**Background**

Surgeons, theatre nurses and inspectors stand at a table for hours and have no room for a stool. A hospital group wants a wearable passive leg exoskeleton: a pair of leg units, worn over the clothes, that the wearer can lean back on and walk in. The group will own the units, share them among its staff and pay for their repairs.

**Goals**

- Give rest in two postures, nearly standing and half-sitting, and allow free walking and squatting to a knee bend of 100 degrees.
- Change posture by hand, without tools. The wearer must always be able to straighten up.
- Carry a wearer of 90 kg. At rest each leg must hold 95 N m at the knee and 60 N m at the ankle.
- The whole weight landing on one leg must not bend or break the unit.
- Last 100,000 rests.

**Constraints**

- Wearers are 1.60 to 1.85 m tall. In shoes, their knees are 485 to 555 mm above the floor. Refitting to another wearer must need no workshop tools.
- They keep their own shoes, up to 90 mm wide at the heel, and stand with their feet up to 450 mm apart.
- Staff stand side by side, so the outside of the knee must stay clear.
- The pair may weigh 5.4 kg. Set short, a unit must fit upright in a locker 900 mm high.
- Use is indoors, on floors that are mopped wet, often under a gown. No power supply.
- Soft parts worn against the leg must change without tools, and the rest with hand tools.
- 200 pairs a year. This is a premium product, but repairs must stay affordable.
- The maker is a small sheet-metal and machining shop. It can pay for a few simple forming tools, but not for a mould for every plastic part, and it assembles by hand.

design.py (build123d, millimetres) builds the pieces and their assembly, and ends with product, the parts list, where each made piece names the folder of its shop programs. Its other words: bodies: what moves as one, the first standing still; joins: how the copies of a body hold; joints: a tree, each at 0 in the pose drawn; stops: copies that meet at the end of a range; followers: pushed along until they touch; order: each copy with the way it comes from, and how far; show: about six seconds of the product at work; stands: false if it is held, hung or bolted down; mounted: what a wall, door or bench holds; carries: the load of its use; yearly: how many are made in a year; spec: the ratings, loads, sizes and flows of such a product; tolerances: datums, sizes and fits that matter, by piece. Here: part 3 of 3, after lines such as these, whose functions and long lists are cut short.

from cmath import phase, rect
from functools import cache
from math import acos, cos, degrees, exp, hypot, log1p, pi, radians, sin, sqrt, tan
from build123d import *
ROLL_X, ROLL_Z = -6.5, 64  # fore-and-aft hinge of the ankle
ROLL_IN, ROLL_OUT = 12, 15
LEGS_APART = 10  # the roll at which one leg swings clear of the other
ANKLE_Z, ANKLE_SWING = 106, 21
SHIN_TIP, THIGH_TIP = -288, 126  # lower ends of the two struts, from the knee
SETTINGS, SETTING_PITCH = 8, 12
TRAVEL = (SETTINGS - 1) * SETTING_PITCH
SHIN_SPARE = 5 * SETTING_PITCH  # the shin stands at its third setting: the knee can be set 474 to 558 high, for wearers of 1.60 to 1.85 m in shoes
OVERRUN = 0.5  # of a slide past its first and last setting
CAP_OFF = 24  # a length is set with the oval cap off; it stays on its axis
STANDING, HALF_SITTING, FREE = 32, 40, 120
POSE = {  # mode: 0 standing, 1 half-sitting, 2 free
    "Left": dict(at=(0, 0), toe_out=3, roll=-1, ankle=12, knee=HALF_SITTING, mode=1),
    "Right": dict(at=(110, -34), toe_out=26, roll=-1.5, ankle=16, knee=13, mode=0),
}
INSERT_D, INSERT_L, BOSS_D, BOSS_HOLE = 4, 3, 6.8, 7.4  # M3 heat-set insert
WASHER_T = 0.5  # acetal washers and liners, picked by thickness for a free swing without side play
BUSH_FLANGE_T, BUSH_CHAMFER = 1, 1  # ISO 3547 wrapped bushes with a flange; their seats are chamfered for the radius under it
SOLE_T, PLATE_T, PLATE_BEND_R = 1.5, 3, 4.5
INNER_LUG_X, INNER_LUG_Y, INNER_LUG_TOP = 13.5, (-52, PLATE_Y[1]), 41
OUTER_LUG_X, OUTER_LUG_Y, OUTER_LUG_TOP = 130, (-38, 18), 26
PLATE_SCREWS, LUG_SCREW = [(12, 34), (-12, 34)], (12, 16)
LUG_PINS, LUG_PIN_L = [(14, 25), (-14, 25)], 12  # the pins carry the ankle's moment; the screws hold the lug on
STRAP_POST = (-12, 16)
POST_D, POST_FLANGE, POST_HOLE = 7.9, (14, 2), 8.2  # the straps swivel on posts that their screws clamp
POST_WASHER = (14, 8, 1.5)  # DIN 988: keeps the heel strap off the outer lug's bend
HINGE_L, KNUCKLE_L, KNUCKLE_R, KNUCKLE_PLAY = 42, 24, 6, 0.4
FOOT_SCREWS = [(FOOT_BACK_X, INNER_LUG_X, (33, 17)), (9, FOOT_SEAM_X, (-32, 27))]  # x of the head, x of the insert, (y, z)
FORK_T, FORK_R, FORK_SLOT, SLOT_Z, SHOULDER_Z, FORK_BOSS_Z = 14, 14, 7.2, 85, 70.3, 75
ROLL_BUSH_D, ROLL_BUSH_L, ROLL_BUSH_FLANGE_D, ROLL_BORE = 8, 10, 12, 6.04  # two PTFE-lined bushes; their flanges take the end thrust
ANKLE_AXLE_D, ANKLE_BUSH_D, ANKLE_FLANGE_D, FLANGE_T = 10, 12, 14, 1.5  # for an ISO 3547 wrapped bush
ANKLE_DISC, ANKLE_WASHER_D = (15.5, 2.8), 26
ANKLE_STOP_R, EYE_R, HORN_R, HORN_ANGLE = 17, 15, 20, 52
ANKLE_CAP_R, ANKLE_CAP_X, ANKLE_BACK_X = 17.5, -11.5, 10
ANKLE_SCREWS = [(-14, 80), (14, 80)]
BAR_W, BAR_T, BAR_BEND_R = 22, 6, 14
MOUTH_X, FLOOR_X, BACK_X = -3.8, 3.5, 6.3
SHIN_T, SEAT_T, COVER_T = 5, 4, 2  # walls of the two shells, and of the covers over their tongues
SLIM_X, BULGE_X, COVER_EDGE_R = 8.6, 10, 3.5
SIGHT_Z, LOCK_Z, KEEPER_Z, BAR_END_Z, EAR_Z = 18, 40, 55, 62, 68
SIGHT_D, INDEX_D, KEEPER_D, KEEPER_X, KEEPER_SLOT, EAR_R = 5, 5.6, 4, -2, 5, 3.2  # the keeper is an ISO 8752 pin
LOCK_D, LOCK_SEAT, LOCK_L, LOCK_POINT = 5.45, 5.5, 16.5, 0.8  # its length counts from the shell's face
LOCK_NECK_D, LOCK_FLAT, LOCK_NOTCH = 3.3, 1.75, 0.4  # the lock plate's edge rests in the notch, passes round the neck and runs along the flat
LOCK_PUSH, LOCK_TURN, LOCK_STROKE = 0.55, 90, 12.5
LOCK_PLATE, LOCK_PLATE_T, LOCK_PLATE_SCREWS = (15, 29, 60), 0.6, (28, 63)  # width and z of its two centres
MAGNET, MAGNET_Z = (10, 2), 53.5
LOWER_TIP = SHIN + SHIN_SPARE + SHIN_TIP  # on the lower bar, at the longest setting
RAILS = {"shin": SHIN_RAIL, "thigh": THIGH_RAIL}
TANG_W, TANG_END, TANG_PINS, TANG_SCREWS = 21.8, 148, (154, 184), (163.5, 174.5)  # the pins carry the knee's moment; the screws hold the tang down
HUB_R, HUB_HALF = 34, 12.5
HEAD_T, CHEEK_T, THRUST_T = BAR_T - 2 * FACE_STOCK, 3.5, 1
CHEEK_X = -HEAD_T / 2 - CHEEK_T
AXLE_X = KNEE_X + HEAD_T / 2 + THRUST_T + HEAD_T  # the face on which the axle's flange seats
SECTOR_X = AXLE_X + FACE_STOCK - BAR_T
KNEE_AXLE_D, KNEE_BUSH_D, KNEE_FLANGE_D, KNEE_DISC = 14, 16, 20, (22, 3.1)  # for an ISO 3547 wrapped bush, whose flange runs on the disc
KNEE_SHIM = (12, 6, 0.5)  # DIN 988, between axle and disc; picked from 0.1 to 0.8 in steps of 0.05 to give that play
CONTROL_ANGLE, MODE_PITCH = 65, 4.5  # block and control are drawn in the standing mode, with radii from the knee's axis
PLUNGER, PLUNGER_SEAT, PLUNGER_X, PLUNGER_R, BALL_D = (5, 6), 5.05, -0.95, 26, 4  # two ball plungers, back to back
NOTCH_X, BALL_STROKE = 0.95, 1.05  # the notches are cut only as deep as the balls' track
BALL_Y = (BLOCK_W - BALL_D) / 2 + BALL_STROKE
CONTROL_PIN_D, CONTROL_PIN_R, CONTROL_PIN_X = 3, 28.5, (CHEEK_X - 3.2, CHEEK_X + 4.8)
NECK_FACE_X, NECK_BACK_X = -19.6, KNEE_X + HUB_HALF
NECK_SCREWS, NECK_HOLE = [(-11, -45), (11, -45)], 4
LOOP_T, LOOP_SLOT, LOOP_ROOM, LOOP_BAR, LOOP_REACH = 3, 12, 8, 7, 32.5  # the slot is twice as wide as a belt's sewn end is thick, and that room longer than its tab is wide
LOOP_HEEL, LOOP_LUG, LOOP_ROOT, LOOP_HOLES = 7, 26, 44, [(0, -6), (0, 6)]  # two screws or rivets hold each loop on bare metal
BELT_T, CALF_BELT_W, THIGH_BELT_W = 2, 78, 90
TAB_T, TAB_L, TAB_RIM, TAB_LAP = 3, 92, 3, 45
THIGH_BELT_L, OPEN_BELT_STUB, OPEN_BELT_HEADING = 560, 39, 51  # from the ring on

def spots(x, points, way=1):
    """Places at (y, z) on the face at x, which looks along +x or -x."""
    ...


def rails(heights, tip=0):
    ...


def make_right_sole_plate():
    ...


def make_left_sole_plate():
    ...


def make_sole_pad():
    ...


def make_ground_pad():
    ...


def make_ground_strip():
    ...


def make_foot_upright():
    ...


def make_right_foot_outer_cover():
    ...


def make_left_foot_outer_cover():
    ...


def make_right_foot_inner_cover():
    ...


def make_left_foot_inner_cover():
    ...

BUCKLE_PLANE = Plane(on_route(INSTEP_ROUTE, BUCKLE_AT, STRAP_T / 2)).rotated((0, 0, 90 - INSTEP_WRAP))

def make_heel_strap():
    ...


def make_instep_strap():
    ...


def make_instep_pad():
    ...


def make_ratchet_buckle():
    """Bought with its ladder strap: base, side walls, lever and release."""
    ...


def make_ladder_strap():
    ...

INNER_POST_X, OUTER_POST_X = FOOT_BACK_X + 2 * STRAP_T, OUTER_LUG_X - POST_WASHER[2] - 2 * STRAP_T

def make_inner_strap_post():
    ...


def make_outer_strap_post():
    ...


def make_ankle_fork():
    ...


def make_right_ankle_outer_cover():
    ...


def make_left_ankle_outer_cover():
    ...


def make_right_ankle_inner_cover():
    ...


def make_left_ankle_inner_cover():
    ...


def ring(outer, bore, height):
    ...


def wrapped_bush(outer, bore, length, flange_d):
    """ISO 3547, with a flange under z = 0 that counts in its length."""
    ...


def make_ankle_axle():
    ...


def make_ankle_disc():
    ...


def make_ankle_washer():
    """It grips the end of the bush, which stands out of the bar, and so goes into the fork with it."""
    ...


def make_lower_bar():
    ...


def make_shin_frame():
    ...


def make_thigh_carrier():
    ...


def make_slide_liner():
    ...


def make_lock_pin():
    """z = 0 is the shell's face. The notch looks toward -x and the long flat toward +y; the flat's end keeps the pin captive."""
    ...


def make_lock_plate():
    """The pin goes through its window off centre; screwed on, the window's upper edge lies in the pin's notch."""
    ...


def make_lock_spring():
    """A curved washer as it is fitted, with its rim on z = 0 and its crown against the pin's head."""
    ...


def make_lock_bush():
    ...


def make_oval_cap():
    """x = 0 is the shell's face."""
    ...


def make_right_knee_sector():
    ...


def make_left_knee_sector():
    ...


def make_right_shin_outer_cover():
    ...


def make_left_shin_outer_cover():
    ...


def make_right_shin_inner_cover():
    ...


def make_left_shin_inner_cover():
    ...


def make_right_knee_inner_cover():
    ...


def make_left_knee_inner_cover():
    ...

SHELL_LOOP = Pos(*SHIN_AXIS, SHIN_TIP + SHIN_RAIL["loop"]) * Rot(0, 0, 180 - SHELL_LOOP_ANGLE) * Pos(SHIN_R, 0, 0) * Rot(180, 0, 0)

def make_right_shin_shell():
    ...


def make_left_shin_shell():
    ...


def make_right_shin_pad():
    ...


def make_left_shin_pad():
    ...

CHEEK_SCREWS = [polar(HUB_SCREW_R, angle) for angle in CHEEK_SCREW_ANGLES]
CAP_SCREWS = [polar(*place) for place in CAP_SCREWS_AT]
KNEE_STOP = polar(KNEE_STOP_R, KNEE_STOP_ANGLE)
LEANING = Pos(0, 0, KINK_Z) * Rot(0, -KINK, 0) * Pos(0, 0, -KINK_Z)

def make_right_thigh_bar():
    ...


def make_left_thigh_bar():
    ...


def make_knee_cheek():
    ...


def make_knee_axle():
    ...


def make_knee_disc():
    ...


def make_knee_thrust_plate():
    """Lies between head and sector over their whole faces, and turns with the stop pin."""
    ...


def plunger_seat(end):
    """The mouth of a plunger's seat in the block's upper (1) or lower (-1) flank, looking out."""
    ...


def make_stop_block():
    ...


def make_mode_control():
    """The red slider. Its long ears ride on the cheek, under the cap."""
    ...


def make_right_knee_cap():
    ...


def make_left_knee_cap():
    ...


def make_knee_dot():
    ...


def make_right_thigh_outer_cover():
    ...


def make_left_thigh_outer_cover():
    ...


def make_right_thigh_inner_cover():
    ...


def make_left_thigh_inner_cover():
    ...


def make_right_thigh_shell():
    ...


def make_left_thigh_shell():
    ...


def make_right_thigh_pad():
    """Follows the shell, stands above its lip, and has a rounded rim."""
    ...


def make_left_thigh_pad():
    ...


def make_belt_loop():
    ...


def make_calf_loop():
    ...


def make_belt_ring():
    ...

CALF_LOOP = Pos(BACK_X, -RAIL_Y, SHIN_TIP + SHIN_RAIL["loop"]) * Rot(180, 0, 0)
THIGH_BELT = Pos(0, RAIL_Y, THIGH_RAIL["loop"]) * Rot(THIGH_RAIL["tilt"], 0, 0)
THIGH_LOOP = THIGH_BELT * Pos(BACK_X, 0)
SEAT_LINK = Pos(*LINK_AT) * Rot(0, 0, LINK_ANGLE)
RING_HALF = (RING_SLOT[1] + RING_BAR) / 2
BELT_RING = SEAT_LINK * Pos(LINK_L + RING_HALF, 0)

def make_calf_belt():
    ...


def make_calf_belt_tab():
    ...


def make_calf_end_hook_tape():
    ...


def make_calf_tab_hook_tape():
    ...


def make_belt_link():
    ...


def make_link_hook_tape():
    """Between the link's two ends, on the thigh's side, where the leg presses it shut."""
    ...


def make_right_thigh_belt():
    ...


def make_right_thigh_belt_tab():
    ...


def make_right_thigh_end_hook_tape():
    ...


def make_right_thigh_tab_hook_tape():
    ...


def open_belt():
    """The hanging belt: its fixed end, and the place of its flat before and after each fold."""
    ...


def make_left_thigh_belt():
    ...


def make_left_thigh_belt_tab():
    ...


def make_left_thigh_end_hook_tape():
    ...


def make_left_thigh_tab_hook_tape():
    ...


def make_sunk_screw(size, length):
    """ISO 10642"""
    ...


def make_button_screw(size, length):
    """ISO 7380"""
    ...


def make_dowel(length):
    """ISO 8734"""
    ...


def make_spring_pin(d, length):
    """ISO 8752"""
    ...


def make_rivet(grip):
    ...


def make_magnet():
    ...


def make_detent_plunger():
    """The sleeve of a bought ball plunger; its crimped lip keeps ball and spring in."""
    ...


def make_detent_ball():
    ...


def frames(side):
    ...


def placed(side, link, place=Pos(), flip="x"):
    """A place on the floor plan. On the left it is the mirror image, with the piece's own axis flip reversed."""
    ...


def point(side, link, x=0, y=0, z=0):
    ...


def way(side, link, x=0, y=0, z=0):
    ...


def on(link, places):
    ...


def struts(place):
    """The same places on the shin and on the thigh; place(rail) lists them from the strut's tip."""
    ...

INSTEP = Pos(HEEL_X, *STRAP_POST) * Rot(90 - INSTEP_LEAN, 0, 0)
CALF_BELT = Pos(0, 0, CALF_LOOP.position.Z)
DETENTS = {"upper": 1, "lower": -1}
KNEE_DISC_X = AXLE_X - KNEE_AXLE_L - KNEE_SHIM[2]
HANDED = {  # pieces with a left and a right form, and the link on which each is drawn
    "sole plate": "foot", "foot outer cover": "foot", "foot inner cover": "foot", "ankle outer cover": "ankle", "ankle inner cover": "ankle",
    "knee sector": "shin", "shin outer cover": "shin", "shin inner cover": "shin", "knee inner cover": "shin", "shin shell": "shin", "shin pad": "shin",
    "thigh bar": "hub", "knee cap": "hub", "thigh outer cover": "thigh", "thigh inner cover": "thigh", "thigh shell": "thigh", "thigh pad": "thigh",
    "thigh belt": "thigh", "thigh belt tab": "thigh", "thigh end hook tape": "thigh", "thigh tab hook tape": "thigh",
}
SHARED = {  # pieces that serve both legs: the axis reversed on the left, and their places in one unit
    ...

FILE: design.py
    "Inner strap post": ("x", on("foot", spots(INNER_POST_X, [STRAP_POST], -1))),
    "Inner post screw": ("x", on("foot", spots(INNER_POST_X + POST_FLANGE[1], [STRAP_POST]))),
    "Outer strap post": ("x", on("foot", spots(OUTER_POST_X, [STRAP_POST]))),
    "Post washer": ("x", on("foot", spots(OUTER_LUG_X, [STRAP_POST], -1))),
    "Lug screw": ("x", on("foot", spots(INNER_LUG_X + PLATE_T, [LUG_SCREW]) + spots(OUTER_LUG_X + PLATE_T, [STRAP_POST]))),
    "Ankle fork": ("y", on("ankle", [Pos()])),
    "Roll bush": ("x", on("ankle", [Pos(ROLL_X, end * KNUCKLE_L / 2, ROLL_Z) * Rot(90 * end, 0, 0) for end in (-1, 1)])),
    "Ankle axle": ("x", on("ankle", spots(FORK_T / 2, [(0, ANKLE_Z)], -1))),
    "Ankle disc": ("x", on("ankle", spots(-FORK_T / 2, [(0, ANKLE_Z)], -1))),
    "Ankle screw with thread lock": ("x", on("ankle", spots(-FORK_T / 2 - ANKLE_DISC[1], [(0, ANKLE_Z)], -1))),
    "Ankle washer": ("x", on("lower bar", [spots(end * BAR_T / 2, [(0, 0)], end)[0] for end in (1, -1)])),
    "Stop pin": ("x", on("ankle", spots(-FORK_T / 2, [(0, ANKLE_Z - ANKLE_STOP_R)])) + on("hub", spots(CHEEK_X + 0.5, [KNEE_STOP]))),
    "Lower bar": ("y", on("lower bar", [Pos()])),
    "Ankle bush": ("x", on("lower bar", spots(-BAR_T / 2 - WASHER_T, [(0, 0)]))),
    "Keeper pin": ("x", on("lower bar", spots(KEEPER_X, [(0, LOWER_TIP + KEEPER_Z)])) + on("hub", [LEANING * spots(KEEPER_X, [(0, THIGH_TIP + KEEPER_Z)])[0]])),
    "Shin frame": ("y", on("shin", [Pos(0, 0, SHIN_TIP)])),
    "Thigh carrier": ("y", on("thigh", [Pos()])),
    "Slide liner": ("y", struts(lambda rail: [Pos(FLOOR_X - WASHER_T, 0), Pos(MOUTH_X, 0)])),
    "Lock bush": ("x", struts(lambda rail: spots(BACK_X, [(0, LOCK_Z)], -1))),
    "Shell screw": ("x", struts(lambda rail: spots(rail["face"], rails(rail["shell"]), -1))),
    "Lock pin": ("y", [(f"{link} pin", spots(rail["face"], [(0, LOCK_Z)])[0]) for link, rail in RAILS.items()]),
    "Lock spring": ("x", [(f"{link} pin", spots(rail["face"] - LOCK_PLATE_T, [(0, LOCK_Z)], -1)[0]) for link, rail in RAILS.items()]),
    "Lock plate": ("y", struts(lambda rail: [Pos(rail["face"], 0)])),
    "Lock plate screw": ("x", struts(lambda rail: spots(rail["face"] - LOCK_PLATE_T, [(0, z) for z in LOCK_PLATE_SCREWS], -1))),
    "Oval cap": ("y", [(f"{link} cap", Pos(rail["face"], 0)) for link, rail in RAILS.items()]),
    "Cap magnet": ("x", [(f"{link} cap", spots(rail["face"] - LOCK_PLATE_T, [(0, MAGNET_Z)], -1)[0]) for link, rail in RAILS.items()]),

    "Tang pin": ("x", on("shin", spots(BACK_X, [(0, SHIN_TIP + z) for z in TANG_PINS], -1))),
    "Tang screw": ("x", on("shin", spots(BACK_X, [(0, SHIN_TIP + z) for z in TANG_SCREWS]))),
    "Knee axle": ("x", on("shin", spots(AXLE_X, [(0, 0)], -1))),
    "Knee shim": ("x", on("shin", spots(KNEE_DISC_X, [(0, 0)]))),
    "Knee disc": ("x", on("shin", spots(KNEE_DISC_X, [(0, 0)], -1))),
    "Knee screw with thread lock": ("x", on("shin", spots(KNEE_DISC_X - KNEE_DISC[1], [(0, 0)], -1))),
    "Knee cheek": ("x", on("hub", [Pos(CHEEK_X + CHEEK_T / 2, 0)])),
    "Knee thrust plate": ("x", on("hub", [Pos((HEAD_T + THRUST_T) / 2, 0)])),
    "Knee bush": ("x", on("hub", spots(CHEEK_X, [(0, 0)]))),
    "Cheek screw": ("x", on("hub", spots(HEAD_T / 2, CHEEK_SCREWS))),
    "Knee dot": ("x", on("hub", spots(-HUB_HALF, [(0, 0)]))),
    "Stop block": ("y", on("block", [Pos()])),
    "Mode control": ("y", on("block", [Pos()])),
    "Control pin": ("x", on("block", spots(CONTROL_PIN_X[0], [(0, CONTROL_PIN_R)]))),
    "Detent plunger": ("x", on("block", [plunger_seat(end) for end in DETENTS.values()])),
    "Detent ball": ("x", [(f"{name} ball", Pos(PLUNGER_X, end * BALL_Y, PLUNGER_R)) for name, end in DETENTS.items()]),
    "Strut cover screw": ("x", struts(lambda rail: spots(BULGE_X, rails(rail["cover"])))),
    "Ankle cover screw": ("x", on("ankle", spots(ANKLE_BACK_X, ANKLE_SCREWS))),
    "Cover screw": ("x", on("foot", [spots(x, [p])[0] for x, _, p in FOOT_SCREWS]) + on("shin", spots(NECK_BACK_X, NECK_SCREWS)) + on("hub", spots(HEAD_T / 2, CAP_SCREWS))),
    "Insert": ("x", on("foot", [spots(x, [p])[0] for _, x, p in FOOT_SCREWS]) + on("ankle", spots(-FORK_T / 2, ANKLE_SCREWS)) + on("shin", spots(SECTOR_X - 0.2, NECK_SCREWS))
               + on("hub", spots(CHEEK_X, CAP_SCREWS)) + struts(lambda rail: spots(MOUTH_X - 0.1, rails(rail["cover"])))),
    "Belt loop": ("z", on("thigh", [THIGH_LOOP])),
    "Calf loop": ("z", on("shin", [CALF_LOOP, SHELL_LOOP])),
    "Loop screw": ("x", [(link, loop * place) for link, loop in (("shin", CALF_LOOP), ("thigh", THIGH_LOOP)) for place in spots(LOOP_T, LOOP_HOLES)]),
    "Loop rivet": ("x", on("shin", [SHELL_LOOP * place for place in spots(LOOP_T, LOOP_HOLES)])),
    "Belt link": ("z", on("thigh", [THIGH_BELT * SEAT_LINK])),
    "Link hook tape": ("z", on("thigh", [THIGH_BELT * SEAT_LINK])),
    "Belt ring": ("z", on("thigh", [THIGH_BELT * BELT_RING])),
    "Calf belt": ("z", on("shin", [CALF_BELT])),
    "Calf belt tab": ("z", on("shin", [CALF_BELT])),
    "Calf end hook tape": ("z", on("shin", [CALF_BELT])),
    "Calf tab hook tape": ("z", on("shin", [CALF_BELT])),
}


def copies(name, piece):
    flip, places = SHARED[name]
    return [placed(side, link, place, flip) * piece for side in POSE for link, place in places]


def named(side, name, link=None):
    """The names of a shared piece's copies on one side, or on one of its links."""
    places = [(s, l) for s in POSE for l, _ in SHARED[name][1]]
    return [f"{name}-{k}" for k, (s, l) in enumerate(places, 1) if s == side and link in (None, l)]


if __name__ == "__main__":
    open_end = THIGH_BELT * open_belt()[1][-1] * Pos(THIGH_BELT_L, 0)
    assembly = Compound(children=[
        placed("Left", "foot") * make_left_sole_plate(),  # Left sole plate-1
        placed("Right", "foot") * make_right_sole_plate(),  # Right sole plate-1
        placed("Left", "foot") * make_left_foot_outer_cover(),  # Left foot outer cover-1
        placed("Right", "foot") * make_right_foot_outer_cover(),  # Right foot outer cover-1
        placed("Left", "foot") * make_left_foot_inner_cover(),  # Left foot inner cover-1
        placed("Right", "foot") * make_right_foot_inner_cover(),  # Right foot inner cover-1
        placed("Left", "ankle") * make_left_ankle_outer_cover(),  # Left ankle outer cover-1
        placed("Right", "ankle") * make_right_ankle_outer_cover(),  # Right ankle outer cover-1
        placed("Left", "ankle") * make_left_ankle_inner_cover(),  # Left ankle inner cover-1
        placed("Right", "ankle") * make_right_ankle_inner_cover(),  # Right ankle inner cover-1
        placed("Left", "shin") * make_left_knee_sector(),  # Left knee sector-1
        placed("Right", "shin") * make_right_knee_sector(),  # Right knee sector-1
        placed("Left", "shin") * make_left_shin_outer_cover(),  # Left shin outer cover-1
        placed("Right", "shin") * make_right_shin_outer_cover(),  # Right shin outer cover-1
        placed("Left", "shin") * make_left_shin_inner_cover(),  # Left shin inner cover-1
        placed("Right", "shin") * make_right_shin_inner_cover(),  # Right shin inner cover-1
        placed("Left", "shin") * make_left_knee_inner_cover(),  # Left knee inner cover-1
        placed("Right", "shin") * make_right_knee_inner_cover(),  # Right knee inner cover-1
        placed("Left", "shin") * make_left_shin_shell(),  # Left shin shell-1
        placed("Right", "shin") * make_right_shin_shell(),  # Right shin shell-1
        placed("Left", "shin") * make_left_shin_pad(),  # Left shin pad-1
        placed("Right", "shin") * make_right_shin_pad(),  # Right shin pad-1
        placed("Left", "hub") * make_left_thigh_bar(),  # Left thigh bar-1
        placed("Right", "hub") * make_right_thigh_bar(),  # Right thigh bar-1
        placed("Left", "hub") * make_left_knee_cap(),  # Left knee cap-1
        placed("Right", "hub") * make_right_knee_cap(),  # Right knee cap-1
        placed("Left", "thigh") * make_left_thigh_outer_cover(),  # Left thigh outer cover-1
        placed("Right", "thigh") * make_right_thigh_outer_cover(),  # Right thigh outer cover-1
        placed("Left", "thigh") * make_left_thigh_inner_cover(),  # Left thigh inner cover-1
        placed("Right", "thigh") * make_right_thigh_inner_cover(),  # Right thigh inner cover-1
        placed("Left", "thigh") * make_left_thigh_shell(),  # Left thigh shell-1
        placed("Right", "thigh") * make_right_thigh_shell(),  # Right thigh shell-1
        placed("Left", "thigh") * make_left_thigh_pad(),  # Left thigh pad-1
        placed("Right", "thigh") * make_right_thigh_pad(),  # Right thigh pad-1
        placed("Left", "thigh", THIGH_BELT) * make_left_thigh_belt(),  # Left thigh belt-1
        placed("Right", "thigh", THIGH_BELT) * make_right_thigh_belt(),  # Right thigh belt-1
        placed("Left", "thigh", open_end * Pos(-TAB_LAP, 0, -BELT_T / 2) * Rot(180, 0, 0), "y") * make_left_thigh_belt_tab(),  # Left thigh belt tab-1
        placed("Right", "thigh", THIGH_BELT) * make_right_thigh_belt_tab(),  # Right thigh belt tab-1
        placed("Left", "thigh", THIGH_BELT) * make_left_thigh_end_hook_tape(),  # Left thigh end hook tape-1
        placed("Right", "thigh", THIGH_BELT) * make_right_thigh_end_hook_tape(),  # Right thigh end hook tape-1
        placed("Left", "thigh", open_end * Pos(0, 0, BELT_T / 2), "y") * make_left_thigh_tab_hook_tape(),  # Left thigh tab hook tape-1
        placed("Right", "thigh", THIGH_BELT) * make_right_thigh_tab_hook_tape(),  # Right thigh tab hook tape-1
        *copies("Sole pad", make_sole_pad()),  # Sole pad
        *copies("Ground pad", make_ground_pad()),  # Ground pad
        *copies("Ground strip", make_ground_strip()),  # Ground strip
        *copies("Foot upright", make_foot_upright()),  # Foot upright
        *copies("Plate screw with thread lock", make_button_screw(5, 10)),  # Plate screw with thread lock
        *copies("Lug pin", make_dowel(LUG_PIN_L)),  # Lug pin
        *copies("Roll pin", make_dowel(40)),  # Roll pin
        *copies("Heel strap", make_heel_strap()),  # Heel strap
        *copies("Instep strap", make_instep_strap()),  # Instep strap
        *copies("Instep pad", make_instep_pad()),  # Instep pad
        *copies("Ladder strap", make_ladder_strap()),  # Ladder strap
        *copies("Ratchet buckle", make_ratchet_buckle()),  # Ratchet buckle
        *copies("Buckle rivet", make_rivet(4.8)),  # Buckle rivet
        *copies("Buckle washer", ring(9, 4.3, 0.8)),  # Buckle washer
        *copies("Inner strap post", make_inner_strap_post()),  # Inner strap post
        *copies("Inner post screw", make_sunk_screw(4, 20)),  # Inner post screw
        *copies("Outer strap post", make_outer_strap_post()),  # Outer strap post
        *copies("Post washer", ring(*POST_WASHER)),  # Post washer
        *copies("Lug screw", make_button_screw(4, 8)),  # Lug screw
        *copies("Ankle fork", make_ankle_fork()),  # Ankle fork
        *copies("Roll bush", wrapped_bush(ROLL_BUSH_D, ROLL_BORE, ROLL_BUSH_L, ROLL_BUSH_FLANGE_D)),  # Roll bush
        *copies("Ankle axle", make_ankle_axle()),  # Ankle axle
        *copies("Ankle disc", make_ankle_disc()),  # Ankle disc
        *copies("Ankle screw with thread lock", make_sunk_screw(4, 12)),  # Ankle screw with thread lock
        *copies("Ankle washer", make_ankle_washer()),  # Ankle washer
        *copies("Stop pin", make_dowel(14)),  # Stop pin
        *copies("Lower bar", make_lower_bar()),  # Lower bar
        *copies("Ankle bush", ring(ANKLE_BUSH_D, ANKLE_AXLE_D, BAR_T + 2 * WASHER_T)),  # Ankle bush
        *copies("Keeper pin", make_spring_pin(KEEPER_D, 8)),  # Keeper pin
        *copies("Shin frame", make_shin_frame()),  # Shin frame
        *copies("Thigh carrier", make_thigh_carrier()),  # Thigh carrier
        *copies("Slide liner", make_slide_liner()),  # Slide liner
        *copies("Lock bush", make_lock_bush()),  # Lock bush
        *copies("Shell screw", make_sunk_screw(4, 12)),  # Shell screw
        *copies("Lock pin", make_lock_pin()),  # Lock pin
        *copies("Lock spring", make_lock_spring()),  # Lock spring
        *copies("Lock plate", make_lock_plate()),  # Lock plate
        *copies("Lock plate screw", make_button_screw(3, 4)),  # Lock plate screw
        *copies("Oval cap", make_oval_cap()),  # Oval cap
        *copies("Cap magnet", make_magnet()),  # Cap magnet
        *copies("Tang pin", make_dowel(10)),  # Tang pin
        *copies("Tang screw", make_sunk_screw(4, 8)),  # Tang screw
        *copies("Knee axle", make_knee_axle()),  # Knee axle
        *copies("Knee shim", ring(*KNEE_SHIM)),  # Knee shim
        *copies("Knee disc", make_knee_disc()),  # Knee disc
        *copies("Knee screw with thread lock", make_sunk_screw(5, 12)),  # Knee screw with thread lock
        *copies("Knee cheek", make_knee_cheek()),  # Knee cheek
        *copies("Knee thrust plate", make_knee_thrust_plate()),  # Knee thrust plate
        *copies("Knee bush", wrapped_bush(KNEE_BUSH_D, KNEE_AXLE_D, HEAD_T + CHEEK_T + BUSH_FLANGE_T, KNEE_DISC[0])),  # Knee bush
        *copies("Cheek screw", make_sunk_screw(3, 10)),  # Cheek screw
        *copies("Knee dot", make_knee_dot()),  # Knee dot
        *copies("Stop block", make_stop_block()),  # Stop block
        *copies("Mode control", make_mode_control()),  # Mode control
        *copies("Control pin", make_spring_pin(CONTROL_PIN_D, 8)),  # Control pin
        *copies("Detent plunger", make_detent_plunger()),  # Detent plunger
        *copies("Detent ball", make_detent_ball()),  # Detent ball
        *copies("Strut cover screw", make_sunk_screw(3, 18)),  # Strut cover screw
        *copies("Ankle cover screw", make_sunk_screw(3, 20)),  # Ankle cover screw
        *copies("Cover screw", make_sunk_screw(3, 12)),  # Cover screw
        *copies("Insert", ring(INSERT_D, 3, -INSERT_L)),  # Insert
        *copies("Belt loop", make_belt_loop()),  # Belt loop
        *copies("Calf loop", make_calf_loop()),  # Calf loop
        *copies("Loop screw", make_button_screw(4, 10)),  # Loop screw
        *copies("Loop rivet", make_rivet(LOOP_T + SHIN_T)),  # Loop rivet
        *copies("Belt link", make_belt_link()),  # Belt link
        *copies("Link hook tape", make_link_hook_tape()),  # Link hook tape
        *copies("Belt ring", make_belt_ring()),  # Belt ring
        *copies("Calf belt", make_calf_belt()),  # Calf belt
        *copies("Calf belt tab", make_calf_belt_tab()),  # Calf belt tab
        *copies("Calf end hook tape", make_calf_end_hook_tape()),  # Calf end hook tape
        *copies("Calf tab hook tape", make_calf_tab_hook_tape()),  # Calf tab hook tape
    ])


# ================================================================ product
WHITE, BLACK, STEEL = "white plastic", "black plastic", "blackened steel"
MADE = {  # material and finish: pieces
    ("stainless steel 420", "dark grey paint"): ["sole plate"],
    ("stainless steel 304", "stainless steel"): ["Inner strap post", "Outer strap post"],
    ("rubber EPDM", "black rubber"): ["Sole pad", "Ground pad", "Ground strip"],
    ("PP", BLACK): ["Heel strap"],
    ("PET", BLACK): ["Instep strap"],
    ("aluminium 7075-T6", "anodised aluminium"): ["Foot upright", "Ankle fork", "Shin frame", "Thigh carrier"],
    ("aluminium 6061-T6", "white paint"): ["shin shell"],  # pressed in the T4 temper, then aged
    ("aluminium 5052-H32", "white paint"): ["thigh shell"],
    ("steel C45", STEEL): ["Lower bar", "thigh bar", "knee sector", "Knee cheek", "Stop block"],  # all brought to HARDNESS
    ("alloy steel 42CrMo4", STEEL): ["Ankle axle", "Knee axle", "Ankle disc", "Knee disc"],
    ("alloy steel 42CrMo4", "nickel"): ["Lock pin", "Lock bush"],
    ("spring steel", STEEL): ["Lock plate"],
    ("acetal (POM)", BLACK): ["Ankle washer", "Knee thrust plate", "Slide liner"],
    ("PA12", WHITE): [f"{link} {half} cover" for link in ("foot", "ankle", "shin", "thigh") for half in ("outer", "inner")] + ["knee inner cover", "knee cap", "Oval cap"],
    ("PA12", "#d8302c plastic"): ["Mode control"],
    ("aluminium 7075-T6", "black paint"): ["Belt loop", "Calf loop"],
    ("PA6-GF30", BLACK): ["Belt ring"],
    ("PET", WHITE): ["Knee dot"],
    ("foam", "black foam"): ["shin pad", "thigh pad", "Instep pad"],
    ("fabric", "black fabric"): ["Belt link", "Link hook tape", "Calf belt", "Calf belt tab", "thigh belt", "thigh belt tab",
                                 "Calf end hook tape", "Calf tab hook tape", "thigh end hook tape", "thigh tab hook tape"],
}
RATCHET = "shoe ratchet buckle with 16 mm ladder strap"
BALL_PLUNGER = "spring-loaded ball plunger, smooth body 5 x 6, ball 4, stroke 1.2, 6 to 11 N"
BOUGHT = {  # every screw but the covers' is set with medium thread lock
    "Plate screw with thread lock": "ISO7380 M5x10", "Inner post screw": "ISO10642 M4x20", "Loop screw": "ISO7380 M4x10",
    "Shell screw": "ISO10642 M4x12", "Tang screw": "ISO10642 M4x8", "Cheek screw": "ISO10642 M3x10", "Lock plate screw": "ISO7380 M3x4",
    "Ankle screw with thread lock": "ISO10642 M4x12", "Knee screw with thread lock": "ISO10642 M5x12",
    "Cover screw": "ISO10642 M3x12", "Strut cover screw": "ISO10642 M3x18", "Ankle cover screw": "ISO10642 M3x20",
    "Buckle rivet": "RIVET 4x4.8", "Buckle washer": "ISO7089 M4", "Loop rivet": "RIVET 4x8",
    "Insert": "INSERT M3x3", "Cap magnet": "MAGNET 10x2",
}
UNITS = {
    "Lug screw": {"bought": "ISO7380 M4x8", "finish": "zinc steel"},
    "Roll pin": {"bought": "hardened dowel pin ISO 8734 6 m6 x 40", "material": "bearing steel 100Cr6", "finish": "steel", "grams": 8.8},
    "Stop pin": {"bought": "hardened dowel pin ISO 8734 6 m6 x 14", "material": "bearing steel 100Cr6", "finish": "steel", "grams": 3.1},
    "Lug pin": {"bought": "hardened dowel pin ISO 8734 6 m6 x 12", "material": "bearing steel 100Cr6", "finish": "steel", "grams": 2.6},
    "Tang pin": {"bought": "hardened dowel pin ISO 8734 6 m6 x 10", "material": "bearing steel 100Cr6", "finish": "steel", "grams": 2.2},
    "Keeper pin": {"bought": "spring pin ISO 8752 4 x 8", "material": "spring steel", "finish": STEEL, "grams": 0.5},
    "Control pin": {"bought": "spring pin ISO 8752 3 x 8", "material": "spring steel", "finish": STEEL, "grams": 0.3},
    "Knee shim": {"bought": "shim washer DIN 988 6 x 12 x 0.5", "material": "steel DC01", "finish": "steel", "grams": 0.33},
    "Post washer": {"bought": "shim washer DIN 988 8 x 14 x 1.5", "material": "stainless steel 304", "finish": "stainless steel", "grams": 1.2},
    "Lock spring": {"bought": "curved spring washer 5.6 x 12 x 0.15, free height 1.3, 4 to 9 N", "material": "stainless spring steel 301", "finish": "stainless steel", "grams": 0.1, "flexible": True},
    "Detent plunger": {"bought": BALL_PLUNGER, "material": "stainless steel 303", "finish": "stainless steel", "grams": 0.4},
    "Detent ball": {"bought": BALL_PLUNGER, "material": "stainless steel 420", "finish": "chrome", "grams": 0.26},
    "Roll bush": {"bought": "PTFE-lined steel flanged plain bush 6 x 8 x 10, flange 12", "material": "bronze", "finish": "bronze", "grams": 2},
    "Ankle bush": {"bought": "PTFE-lined steel plain bush 10 x 12 x 7", "material": "bronze", "finish": "bronze", "grams": 1.7},
    "Knee bush": {"bought": "PTFE-lined steel flanged plain bush 14 x 16 x 10, flange 22", "material": "bronze", "finish": "bronze", "grams": 4.6},
    "Ratchet buckle": {"bought": RATCHET, "material": "PA6-GF30", "finish": BLACK, "grams": 22},
    "Ladder strap": {"bought": RATCHET, "material": "PA6", "finish": BLACK, "grams": 5},
}
OPEN_BELT = ["Left thigh belt-1", "Left thigh belt tab-1", "Left thigh end hook tape-1", "Left thigh tab hook tape-1"]
BELT_SWING = {"name": "belt swing", "type": "hinge", "on": "left thigh", "moves": "open belt", "flexes": OPEN_BELT[0], "axis": [1, 0, 0],
              "at": list(placed("Left", "thigh", THIGH_BELT * BELT_RING * Pos(RING_HALF, 0)).position), "range": [HALF_SITTING - FREE, HALF_SITTING / 2]}


def pieces():
    table = {}
    for (material, finish), names in MADE.items():
        for name in names:
            for piece in [f"{side} {name}" for side in POSE] if name in HANDED else [name]:
                table[piece] = {"folder": piece.lower().replace(" ", "_"), "material": material, "finish": finish}
    return table | {name: {"bought": size} for name, size in BOUGHT.items()} | UNITS


class Unit:
    """Bodies, joins, joints and order of assembly of one leg's unit."""

    def __init__(self, side):
        self.side, self.pose = side, POSE[side]

    def all(self, name, link=None):
        return [f"{self.side} {name}-1"] if name in HANDED else named(self.side, name, link)

    def one(self, name, link=None):
        return self.all(name, link)[0]

    def its(self, word):
        return "feet" if word == "foot" else f"{self.side.lower()} {word}"

    def members(self, link):
        drawn_on = [self.one(name) for name, home in HANDED.items() if home == link] + [copy for name in SHARED for copy in self.all(name, link)]
        return [copy for copy in drawn_on if copy not in OPEN_BELT]

    def inserts(self):
        """Each cover with its inserts."""
        homes = {"foot": "foot outer cover", "ankle": "ankle outer cover", "shin": "shin outer cover", "hub": "knee cap", "thigh": "thigh outer cover"}
        return {cover: self.all("Insert", link) for link, cover in homes.items()}

    def joins(self):
        one = self.one
        pressed = [(one("Stop pin", "ankle"), "Ankle fork"), (one("Ankle bush"), "Lower bar"), (one("Keeper pin", "lower bar"), "Lower bar"),
                   (one("Lock bush", "shin"), "Shin frame"), (one("Lock bush", "thigh"), "Thigh carrier"), (one("Knee axle"), "knee sector"),
                   (one("Knee bush"), "thigh bar"), (one("Knee bush"), "Knee cheek"), (one("Stop pin", "hub"), "thigh bar"), (one("Keeper pin", "hub"), "thigh bar"),
                   (one("Control pin"), "Stop block"), (one("Control pin"), "Mode control"),
                   *[(bush, "Ankle fork") for bush in self.all("Roll bush")], *[(washer, "Ankle bush") for washer in self.all("Ankle washer")],
                   *[(pin, seat) for pin in self.all("Tang pin") for seat in ("knee sector", "Shin frame")],
                   *[(insert, cover) for cover, inserts in self.inserts().items() for insert in inserts]]
        # The body pads lie on self-adhesive hook-and-loop tape
        glued = [(one("Sole pad"), "sole plate"), *[(pad, "foot outer cover") for pad in (one("Ground pad"), one("Ground strip"))], (one("Knee dot"), "knee cap"),
                 (one("shin pad"), "shin shell"), (one("thigh pad"), "thigh shell"), (one("Instep pad"), "Instep strap"),
                 *[(plunger, "Stop block") for plunger in self.all("Detent plunger")],
                 (one("Roll pin"), "Foot upright"), *[(pin, seat) for pin in self.all("Lug pin") for seat in ("Foot upright", "sole plate")]]
        # Nothing is stitched to a ring or loop: their bars are shut in the eyes of belts and link, which hook tape closes
        sewn = [(one(f"{limb} {part}"), f"{limb} belt") for limb in ("Calf", "thigh") for part in ("belt tab", "end hook tape", "tab hook tape")] + [(one("Link hook tape"), "Belt link")]
        return ([[a, one(b), kind] for kind, pairs in (("press", pressed), ("glue", glued), ("sew", sewn)) for a, b in pairs]
                + [[rivet, plate, "stake"] for rivet in self.all("Loop rivet") for plate in (self.all("Calf loop")[1], one("shin shell"))]
                + [[magnet, cap, "glue"] for magnet, cap in zip(self.all("Cap magnet"), self.all("Oval cap"))])

    def joint(self, name, kind, parent, child, at, axis, limits, **more):
        """at and axis are in the child's frame; a turn keeps its meaning on the mirrored side."""
        sense = -1 if self.side == "Left" and kind == "hinge" else 1
        return {"name": self.its(name), "type": kind, "on": self.its(parent), "moves": self.its(child), "at": point(self.side, child, *at),
                "axis": [sense * v for v in way(self.side, child, *axis)], "range": limits, **more}

    def mode(self, number):
        return (number - self.pose["mode"]) * MODE_PITCH

    def joints(self):
        roll, ankle, knee = (self.pose[axis] for axis in ("roll", "ankle", "knee"))
        apart = {f"{side.lower()} ankle roll": LEGS_APART - pose["roll"] for side, pose in POSE.items()}
        plumb = {BELT_SWING["name"]: knee - FREE} if self.side == "Left" else {}
        joints = [
            self.joint("ankle roll", "hinge", "foot", "ankle", (ROLL_X, 0, ROLL_Z), (0, 1, 0), [-ROLL_IN - roll, ROLL_OUT - roll], holds_by="hand",
                       after={name: angle + ROLL_OUT - LEGS_APART for name, angle in apart.items() if name != self.its("ankle roll")}),
            self.joint("ankle pitch", "hinge", "ankle", "lower bar", (), (-1, 0, 0), [-ANKLE_SWING - ankle, ANKLE_SWING - ankle], after=apart, holds_by="hand"),
            self.joint("knee", "hinge", "shin", "hub", (), (1, 0, 0), [-knee, FREE - knee], after=apart | plumb | {self.its("mode"): self.mode(2)}, holds_by="hand"),
            self.joint("mode", "slide", "hub", "block", (0, 0, PLUNGER_R), (0, 0, -1), [self.mode(0), self.mode(2)], after={self.its("knee"): STANDING / 2 - knee},
                       holds_by=[self.one("Detent ball"), self.one("thigh bar")]),
            *[self.joint(f"{name} detent", "slide", "block", f"{name} ball", (PLUNGER_X, end * BALL_Y, PLUNGER_R), (0, -end, 0), [0, BALL_STROKE])
              for name, end in DETENTS.items()],
        ]
        for link, bar in (("shin", "lower bar"), ("thigh", "hub")):
            cap_off = apart | {self.its(f"{link} cap"): CAP_OFF}
            face, spare = RAILS[link]["face"], RAILS[link]["spare"]
            pin, slide, turned = self.one("Lock pin", f"{link} pin"), self.its(f"{link} lock.slide"), {self.its(f"{link} lock.turn"): LOCK_TURN}
            joints += [
                self.joint(f"{link} length", "slide", bar, link, (), (0, 0, 1), [spare - TRAVEL - OVERRUN, spare + OVERRUN], after=cap_off | turned | {slide: -LOCK_STROKE},
                           holds_by=[pin, self.one("Lock bush", link)]),  # the pin reaches through the bar into its bush
                self.joint(f"{link} cap", "slide", link, f"{link} cap", (face, 0, LOCK_Z), (-1, 0, 0), [0, CAP_OFF], loose=True, after=apart),
                self.joint(f"{link} lock", "turn-slide", link, f"{link} pin", (face, 0, LOCK_Z), (1, 0, 0), {"slide": [-LOCK_STROKE, LOCK_PUSH], "turn": [0, LOCK_TURN]},
                           after=cap_off | turned | {slide: LOCK_PUSH}, holds_by=[pin, self.one("Lock plate", link)]),
            ]
        return joints

    def stops(self):
        one = self.one
        # The knee's ends are those of the free mode; in the other two the block's tooth stops it at STANDING or HALF_SITTING
        pairs = {"ankle roll": [one("Ankle fork"), one("Foot upright")], "ankle pitch": [one("Lower bar"), one("Stop pin", "ankle")],
                 "knee": [one("Stop pin", "hub"), one("knee sector")], "mode": [one("Mode control"), one("knee cap")],
                 "shin length": [one("Shin frame"), one("Keeper pin", "lower bar")], "thigh length": [one("Thigh carrier"), one("Keeper pin", "hub")],
                 **{f"{link} lock.slide": [one("Lock pin", f"{link} pin"), one("Lock plate", link)] for link in RAILS}}
        ranges = {joint["name"]: joint["range"] for joint in self.joints()} | {self.its(f"{link} lock.slide"): [-LOCK_STROKE, LOCK_PUSH] for link in RAILS}
        return [{"joint": self.its(name), "at": end, "between": pair} for name, pair in pairs.items() for end in ranges[self.its(name)]]

    def order(self):
        def put(copies, link, *moves):
            """Each move is in the link's frame, and leads from the place outward."""
            return {"put": copies, "path": [way(self.side, link, *move) for move in moves]}

        def fit(name, link, x, only=None):
            """From the leg's side (x > 0) or from between the legs (x < 0)."""
            return put(self.all(name, only), link, (x, 0, 0))

        def group(name, first, *steps):
            return {"group": self.its(name), "steps": [{"put": [first]}, *steps]}

        def built(name, link, *moves):
            return put([f"@{self.its(name)}"], link, *moves)

        def threaded(name):
            return {"put": self.all(name), "in_place": "threaded"}

        def sewn_belt(limb):
            """Tapes and tab are sewn on beforehand, and go through the loops with their belt."""
            return [threaded(f"{limb} {part}") for part in ("belt", "end hook tape", "tab hook tape", "belt tab")]

        def close_slide(link):
            return [put(self.all("Slide liner", link)[1:], link, (-30, 0, 0)), fit(f"{link} shell", link, -170), fit("Shell screw", link, -20, link),
                    built(f"{link} lock set", link, (-25, 0, 0)), fit("Lock plate screw", link, -15, link)]

        off_centre = LOCK_D / 2 - LOCK_FLAT + 0.1
        calf_loop, shell_loop = self.all("Calf loop")
        inner_lug_screw, outer_lug_screw = self.all("Lug screw")
        homes = {cover: HANDED[cover] for cover in self.inserts()}
        detents = list(zip(self.all("Detent plunger"), self.all("Detent ball"), DETENTS.values()))
        pressed_in = {ball: way(self.side, "block", 0, -end * BALL_STROKE) for _, ball, end in detents}  # by the lead-in at the guide's mouth
        return [
            *[group(cover, self.one(cover), put(inserts, homes[cover], (25, 0, 0))) for cover, inserts in self.inserts().items()],
            group("fork set", self.one("Ankle fork"), *[put([bush], "ankle", (0, y, 0)) for bush, y in zip(self.all("Roll bush"), (-25, 25))]),
            group("lower bar set", self.one("Lower bar"), fit("Ankle bush", "lower bar", -10), fit("Keeper pin", "lower bar", 12, "lower bar"),
                  *[put([washer], "lower bar", (x, 0, 0)) for washer, x in zip(self.all("Ankle washer"), (10, -10))]),
            group("shin frame set", self.one("knee sector"), fit("Knee axle", "shin", 20), fit("Shin frame", "shin", 20), fit("Lock bush", "shin", 10, "shin"),
                  fit("Tang screw", "shin", 15), fit("Tang pin", "shin", 15), put(self.all("Slide liner", "shin")[:1], "shin", (-20, 0, 0))),
            group("head set", self.one("thigh bar"), fit("Knee cheek", "hub", -10), fit("Knee bush", "hub", -12), fit("Stop pin", "hub", -16, "hub"), fit("Cheek screw", "hub", 15),
                  fit("Keeper pin", "thigh", 12, "hub")),
            group("hub set", self.one("Stop block"), fit("Control pin", "block", -12), fit("Mode control", "block", -15),
                  *[put([plunger, ball], "block", (0, 15 * end, 0)) for plunger, ball, end in detents],
                  built("head set", "block", (0, 0, -30)) | {"aside": pressed_in},
                  fit("Knee disc", "hub", -15), built("knee cap", "hub", (-25, 0, 0)), fit("Cover screw", "hub", 25, "hub"), fit("Knee thrust plate", "hub", 15)),
            group("carrier set", self.one("Thigh carrier"), fit("Lock bush", "thigh", 10, "thigh"), put(self.all("Slide liner", "thigh")[:1], "thigh", (-20, 0, 0))),
            *[group(f"{link} lock set", self.one("Lock pin", f"{link} pin"), fit("Lock spring", link, 25, f"{link} pin"), put(self.all("Lock plate", link), link, (0, 0, off_centre), (25, 0, 0)))
              for link in RAILS],
            *[group(f"{link} cap set", self.one("Oval cap", f"{link} cap"), fit("Cap magnet", link, 10, f"{link} cap")) for link in ("shin", "thigh")],
            group(
                "unit", self.one("sole plate"), put(self.all("Sole pad"), "foot", (0, 0, -10)), fit("Foot upright", "foot", -30), fit("Plate screw with thread lock", "foot", 15),
                put([inner_lug_screw], "foot", (15, 0, 0)), fit("Lug pin", "foot", -20),
                built("fork set", "foot", (0, 0, 30)), put(self.all("Roll pin"), "foot", (0, 50, 0)), fit("Stop pin", "ankle", 20, "ankle"),
                built("lower bar set", "ankle", (0, 0, 50)), fit("Ankle axle", "ankle", 20), fit("Ankle disc", "ankle", -15), fit("Ankle screw with thread lock", "ankle", -15),
                built("shin frame set", "shin", (40, 0, 0)), *close_slide("shin"),
                fit("Knee shim", "hub", -15), built("hub set", "hub", (-30, 0, 0)), fit("Knee screw with thread lock", "hub", -20), fit("Knee dot", "hub", -10),
                built("carrier set", "thigh", (30, 0, 0)), *close_slide("thigh"),
                *[step for link in ("foot", "ankle", "shin", "thigh") for step in (built(f"{link} outer cover", link, (-40, 0, 0)), fit(f"{link} inner cover", link, 30))],
                fit("Cover screw", "foot", 20, "foot"), fit("Ankle cover screw", "ankle", 25), fit("knee inner cover", "shin", 30), fit("Cover screw", "shin", 20, "shin"),
                *[step for link in ("shin", "thigh") for step in (fit("Strut cover screw", link, 20, link), built(f"{link} cap set", link, (-15, 0, 0)))],
                put(self.all("Ground pad") + self.all("Ground strip"), "foot", (0, 0, -10)),
                put([calf_loop], "shin", (20, 0, 0)), fit("Loop screw", "shin", 20, "shin"), put([shell_loop], "shin", (20, 0, 0)),
                put(self.all("Loop rivet"), "shin", tuple(Plane(SHELL_LOOP).x_dir * 20)),
                fit("Belt loop", "thigh", 20, "thigh"), fit("Loop screw", "thigh", 20, "thigh"),
                put(self.all("Heel strap"), "foot", (0, -120, 0)), put(self.all("Instep strap"), "foot", (0, 80, 0)), fit("Inner strap post", "foot", 15), fit("Inner post screw", "foot", 25),
                put(self.all("Ladder strap") + self.all("Ratchet buckle"), "foot", tuple(Plane(INSTEP).y_dir * 60)),
                *[put(self.all(name), "foot", tuple(Plane(INSTEP * BUCKLE_PLANE.location).y_dir * -15)) for name in ("Buckle washer", "Buckle rivet")],
                put(self.all("Post washer"), "foot", (0, 40, 0)), fit("Outer strap post", "foot", -15), put([outer_lug_screw], "foot", (15, 0, 0)),
                put(self.all("Instep pad"), "foot", tuple(Plane(INSTEP).y_dir * -20), (0, 100, 0)),
                put(self.all("shin pad"), "shin", (8, -30, 0), (0, 0, 200)), put(self.all("thigh pad"), "thigh", (60, 40, 0)),
                *sewn_belt("Calf"), fit("Belt ring", "thigh", 20), threaded("Belt link"), threaded("Link hook tape"), *sewn_belt("thigh"),
            ),
            built("unit", "foot", (300, 0, 0)),
        ]

    def posture(self, ankle, knee, roll=4):
        ankle, knee, roll = ankle - self.pose["ankle"], knee - self.pose["knee"], roll - self.pose["roll"]
        plumb = {BELT_SWING["name"]: (ankle - knee) * 0.6} if self.side == "Left" else {}
        return {self.its("ankle pitch"): ankle, self.its("knee"): knee, self.its("ankle roll"): roll} | plumb


left, right = pair = [Unit(side) for side in POSE]


def both(*angles):
    return left.posture(*angles) | right.posture(*angles)


def on_struts(joint, value):
    return {unit.its(f"{link} {joint}"): value for unit in pair for link in ("shin", "thigh")}


def shin_length(value):
    return {unit.its("shin length"): value for unit in pair}


def select(mode):
    return {unit.its("mode"): unit.mode(mode) for unit in pair}

def located(x, seat, bores):
    """A hinge piece's drawing: its face at x is the datum, and the bores for axle and stop pin are held closely."""
    return {"general": "ISO 2768-mK", "datums": [[x, *seat], [x - 1, *bores[0]]], "features": [{"at": [x - 1, *bore], "size": "H7", "position": 0.06} for bore in bores]}


product = {
    "name": "Wearable chair, passive leg exoskeleton",
    "yearly": 200,
    "pieces": pieces(),
    "bodies": {"feet": left.members("foot") + right.members("foot")} | {unit.its(link): unit.members(link) for unit in pair for link in frames(unit.side) if link != "foot"}
    | {"open belt": OPEN_BELT},
    "joins": left.joins() + right.joins(),
    "joints": left.joints() + right.joints() + [BELT_SWING],
    "stops": left.stops() + right.stops(),
    "followers": [{"joint": unit.its(f"{name} detent"), "between": [unit.one("Detent ball", f"{name} ball"), unit.one("thigh bar")], "toward": -1} for unit in pair for name in DETENTS],
    "order": left.order() + right.order(),
    "show": [
        {"move": both(8, 16, 6) | on_struts("cap", CAP_OFF), "seconds": 0.5},
        *[{"move": on_struts(*move), "seconds": 0.2} for move in (("lock.slide", LOCK_PUSH), ("lock.turn", LOCK_TURN), ("lock.slide", -LOCK_STROKE))],
        {"move": shin_length(SHIN_SPARE), "seconds": 0.4},
        {"move": on_struts("length", -4 * SETTING_PITCH) | shin_length(SHIN_SPARE - TRAVEL), "seconds": 0.5},
        *[{"move": on_struts(*move), "seconds": 0.2} for move in (("lock.slide", LOCK_PUSH), ("lock.turn", 0), ("lock.slide", 0))],
        {"move": on_struts("cap", 0) | select(0), "seconds": 0.3},
        {"move": left.posture(-8, 4) | right.posture(8, 20, 8), "seconds": 0.7},
        {"move": left.posture(8, 20, 8) | right.posture(-6, 2), "seconds": 0.7},
        {"move": both(ANKLE_SWING, STANDING), "seconds": 1},
        {"move": both(8, 8), "seconds": 0.5},
        {"move": select(1), "seconds": 0.3},
        {"move": both(ANKLE_SWING, HALF_SITTING), "seconds": 1.2},
    ],
    "stands": False,  # it is worn
    "mounted": [unit.one("sole plate") for unit in pair],  # nothing is bolted down: the wearer's shoes stand on them
    "carries": [{"on": [unit.one("thigh shell") for unit in pair], "newtons": 883}],  # a wearer of 90 kg, all on the seats; soles and shins take a share in use
    # Nothing is powered: there are no drives, boards or cables. The wearer's legs move every hinge.
    "spec": {"grams": 5400, "loads": [{"joint": left.its("knee"), "newton_metres": 95}, {"joint": left.its("ankle pitch"), "newton_metres": 60}]},
    "tolerances": {
        "Ankle fork": located(FORK_T / 2, (0, SLOT_Z - 5), [(0, ANKLE_Z), (0, ANKLE_Z - ANKLE_STOP_R)]),
        "Knee cheek": located(CHEEK_T / 2, (0, -HUB_R / 2), [(0, 0), KNEE_STOP]),
        **{f"{side} thigh bar": located(HEAD_T / 2, (0, -HUB_R / 2), [(0, 0), KNEE_STOP]) for side in POSE},
        # Each pair is screwed up first, and its pin holes are reamed through both
        "together": [pieces for side in POSE for pieces in (["Shin frame", f"{side} knee sector"], ["Foot upright", f"{side} sole plate"],
                                                            ["Lock bush", f"{side} shin shell"], ["Lock bush", f"{side} thigh shell"])],
    },
}
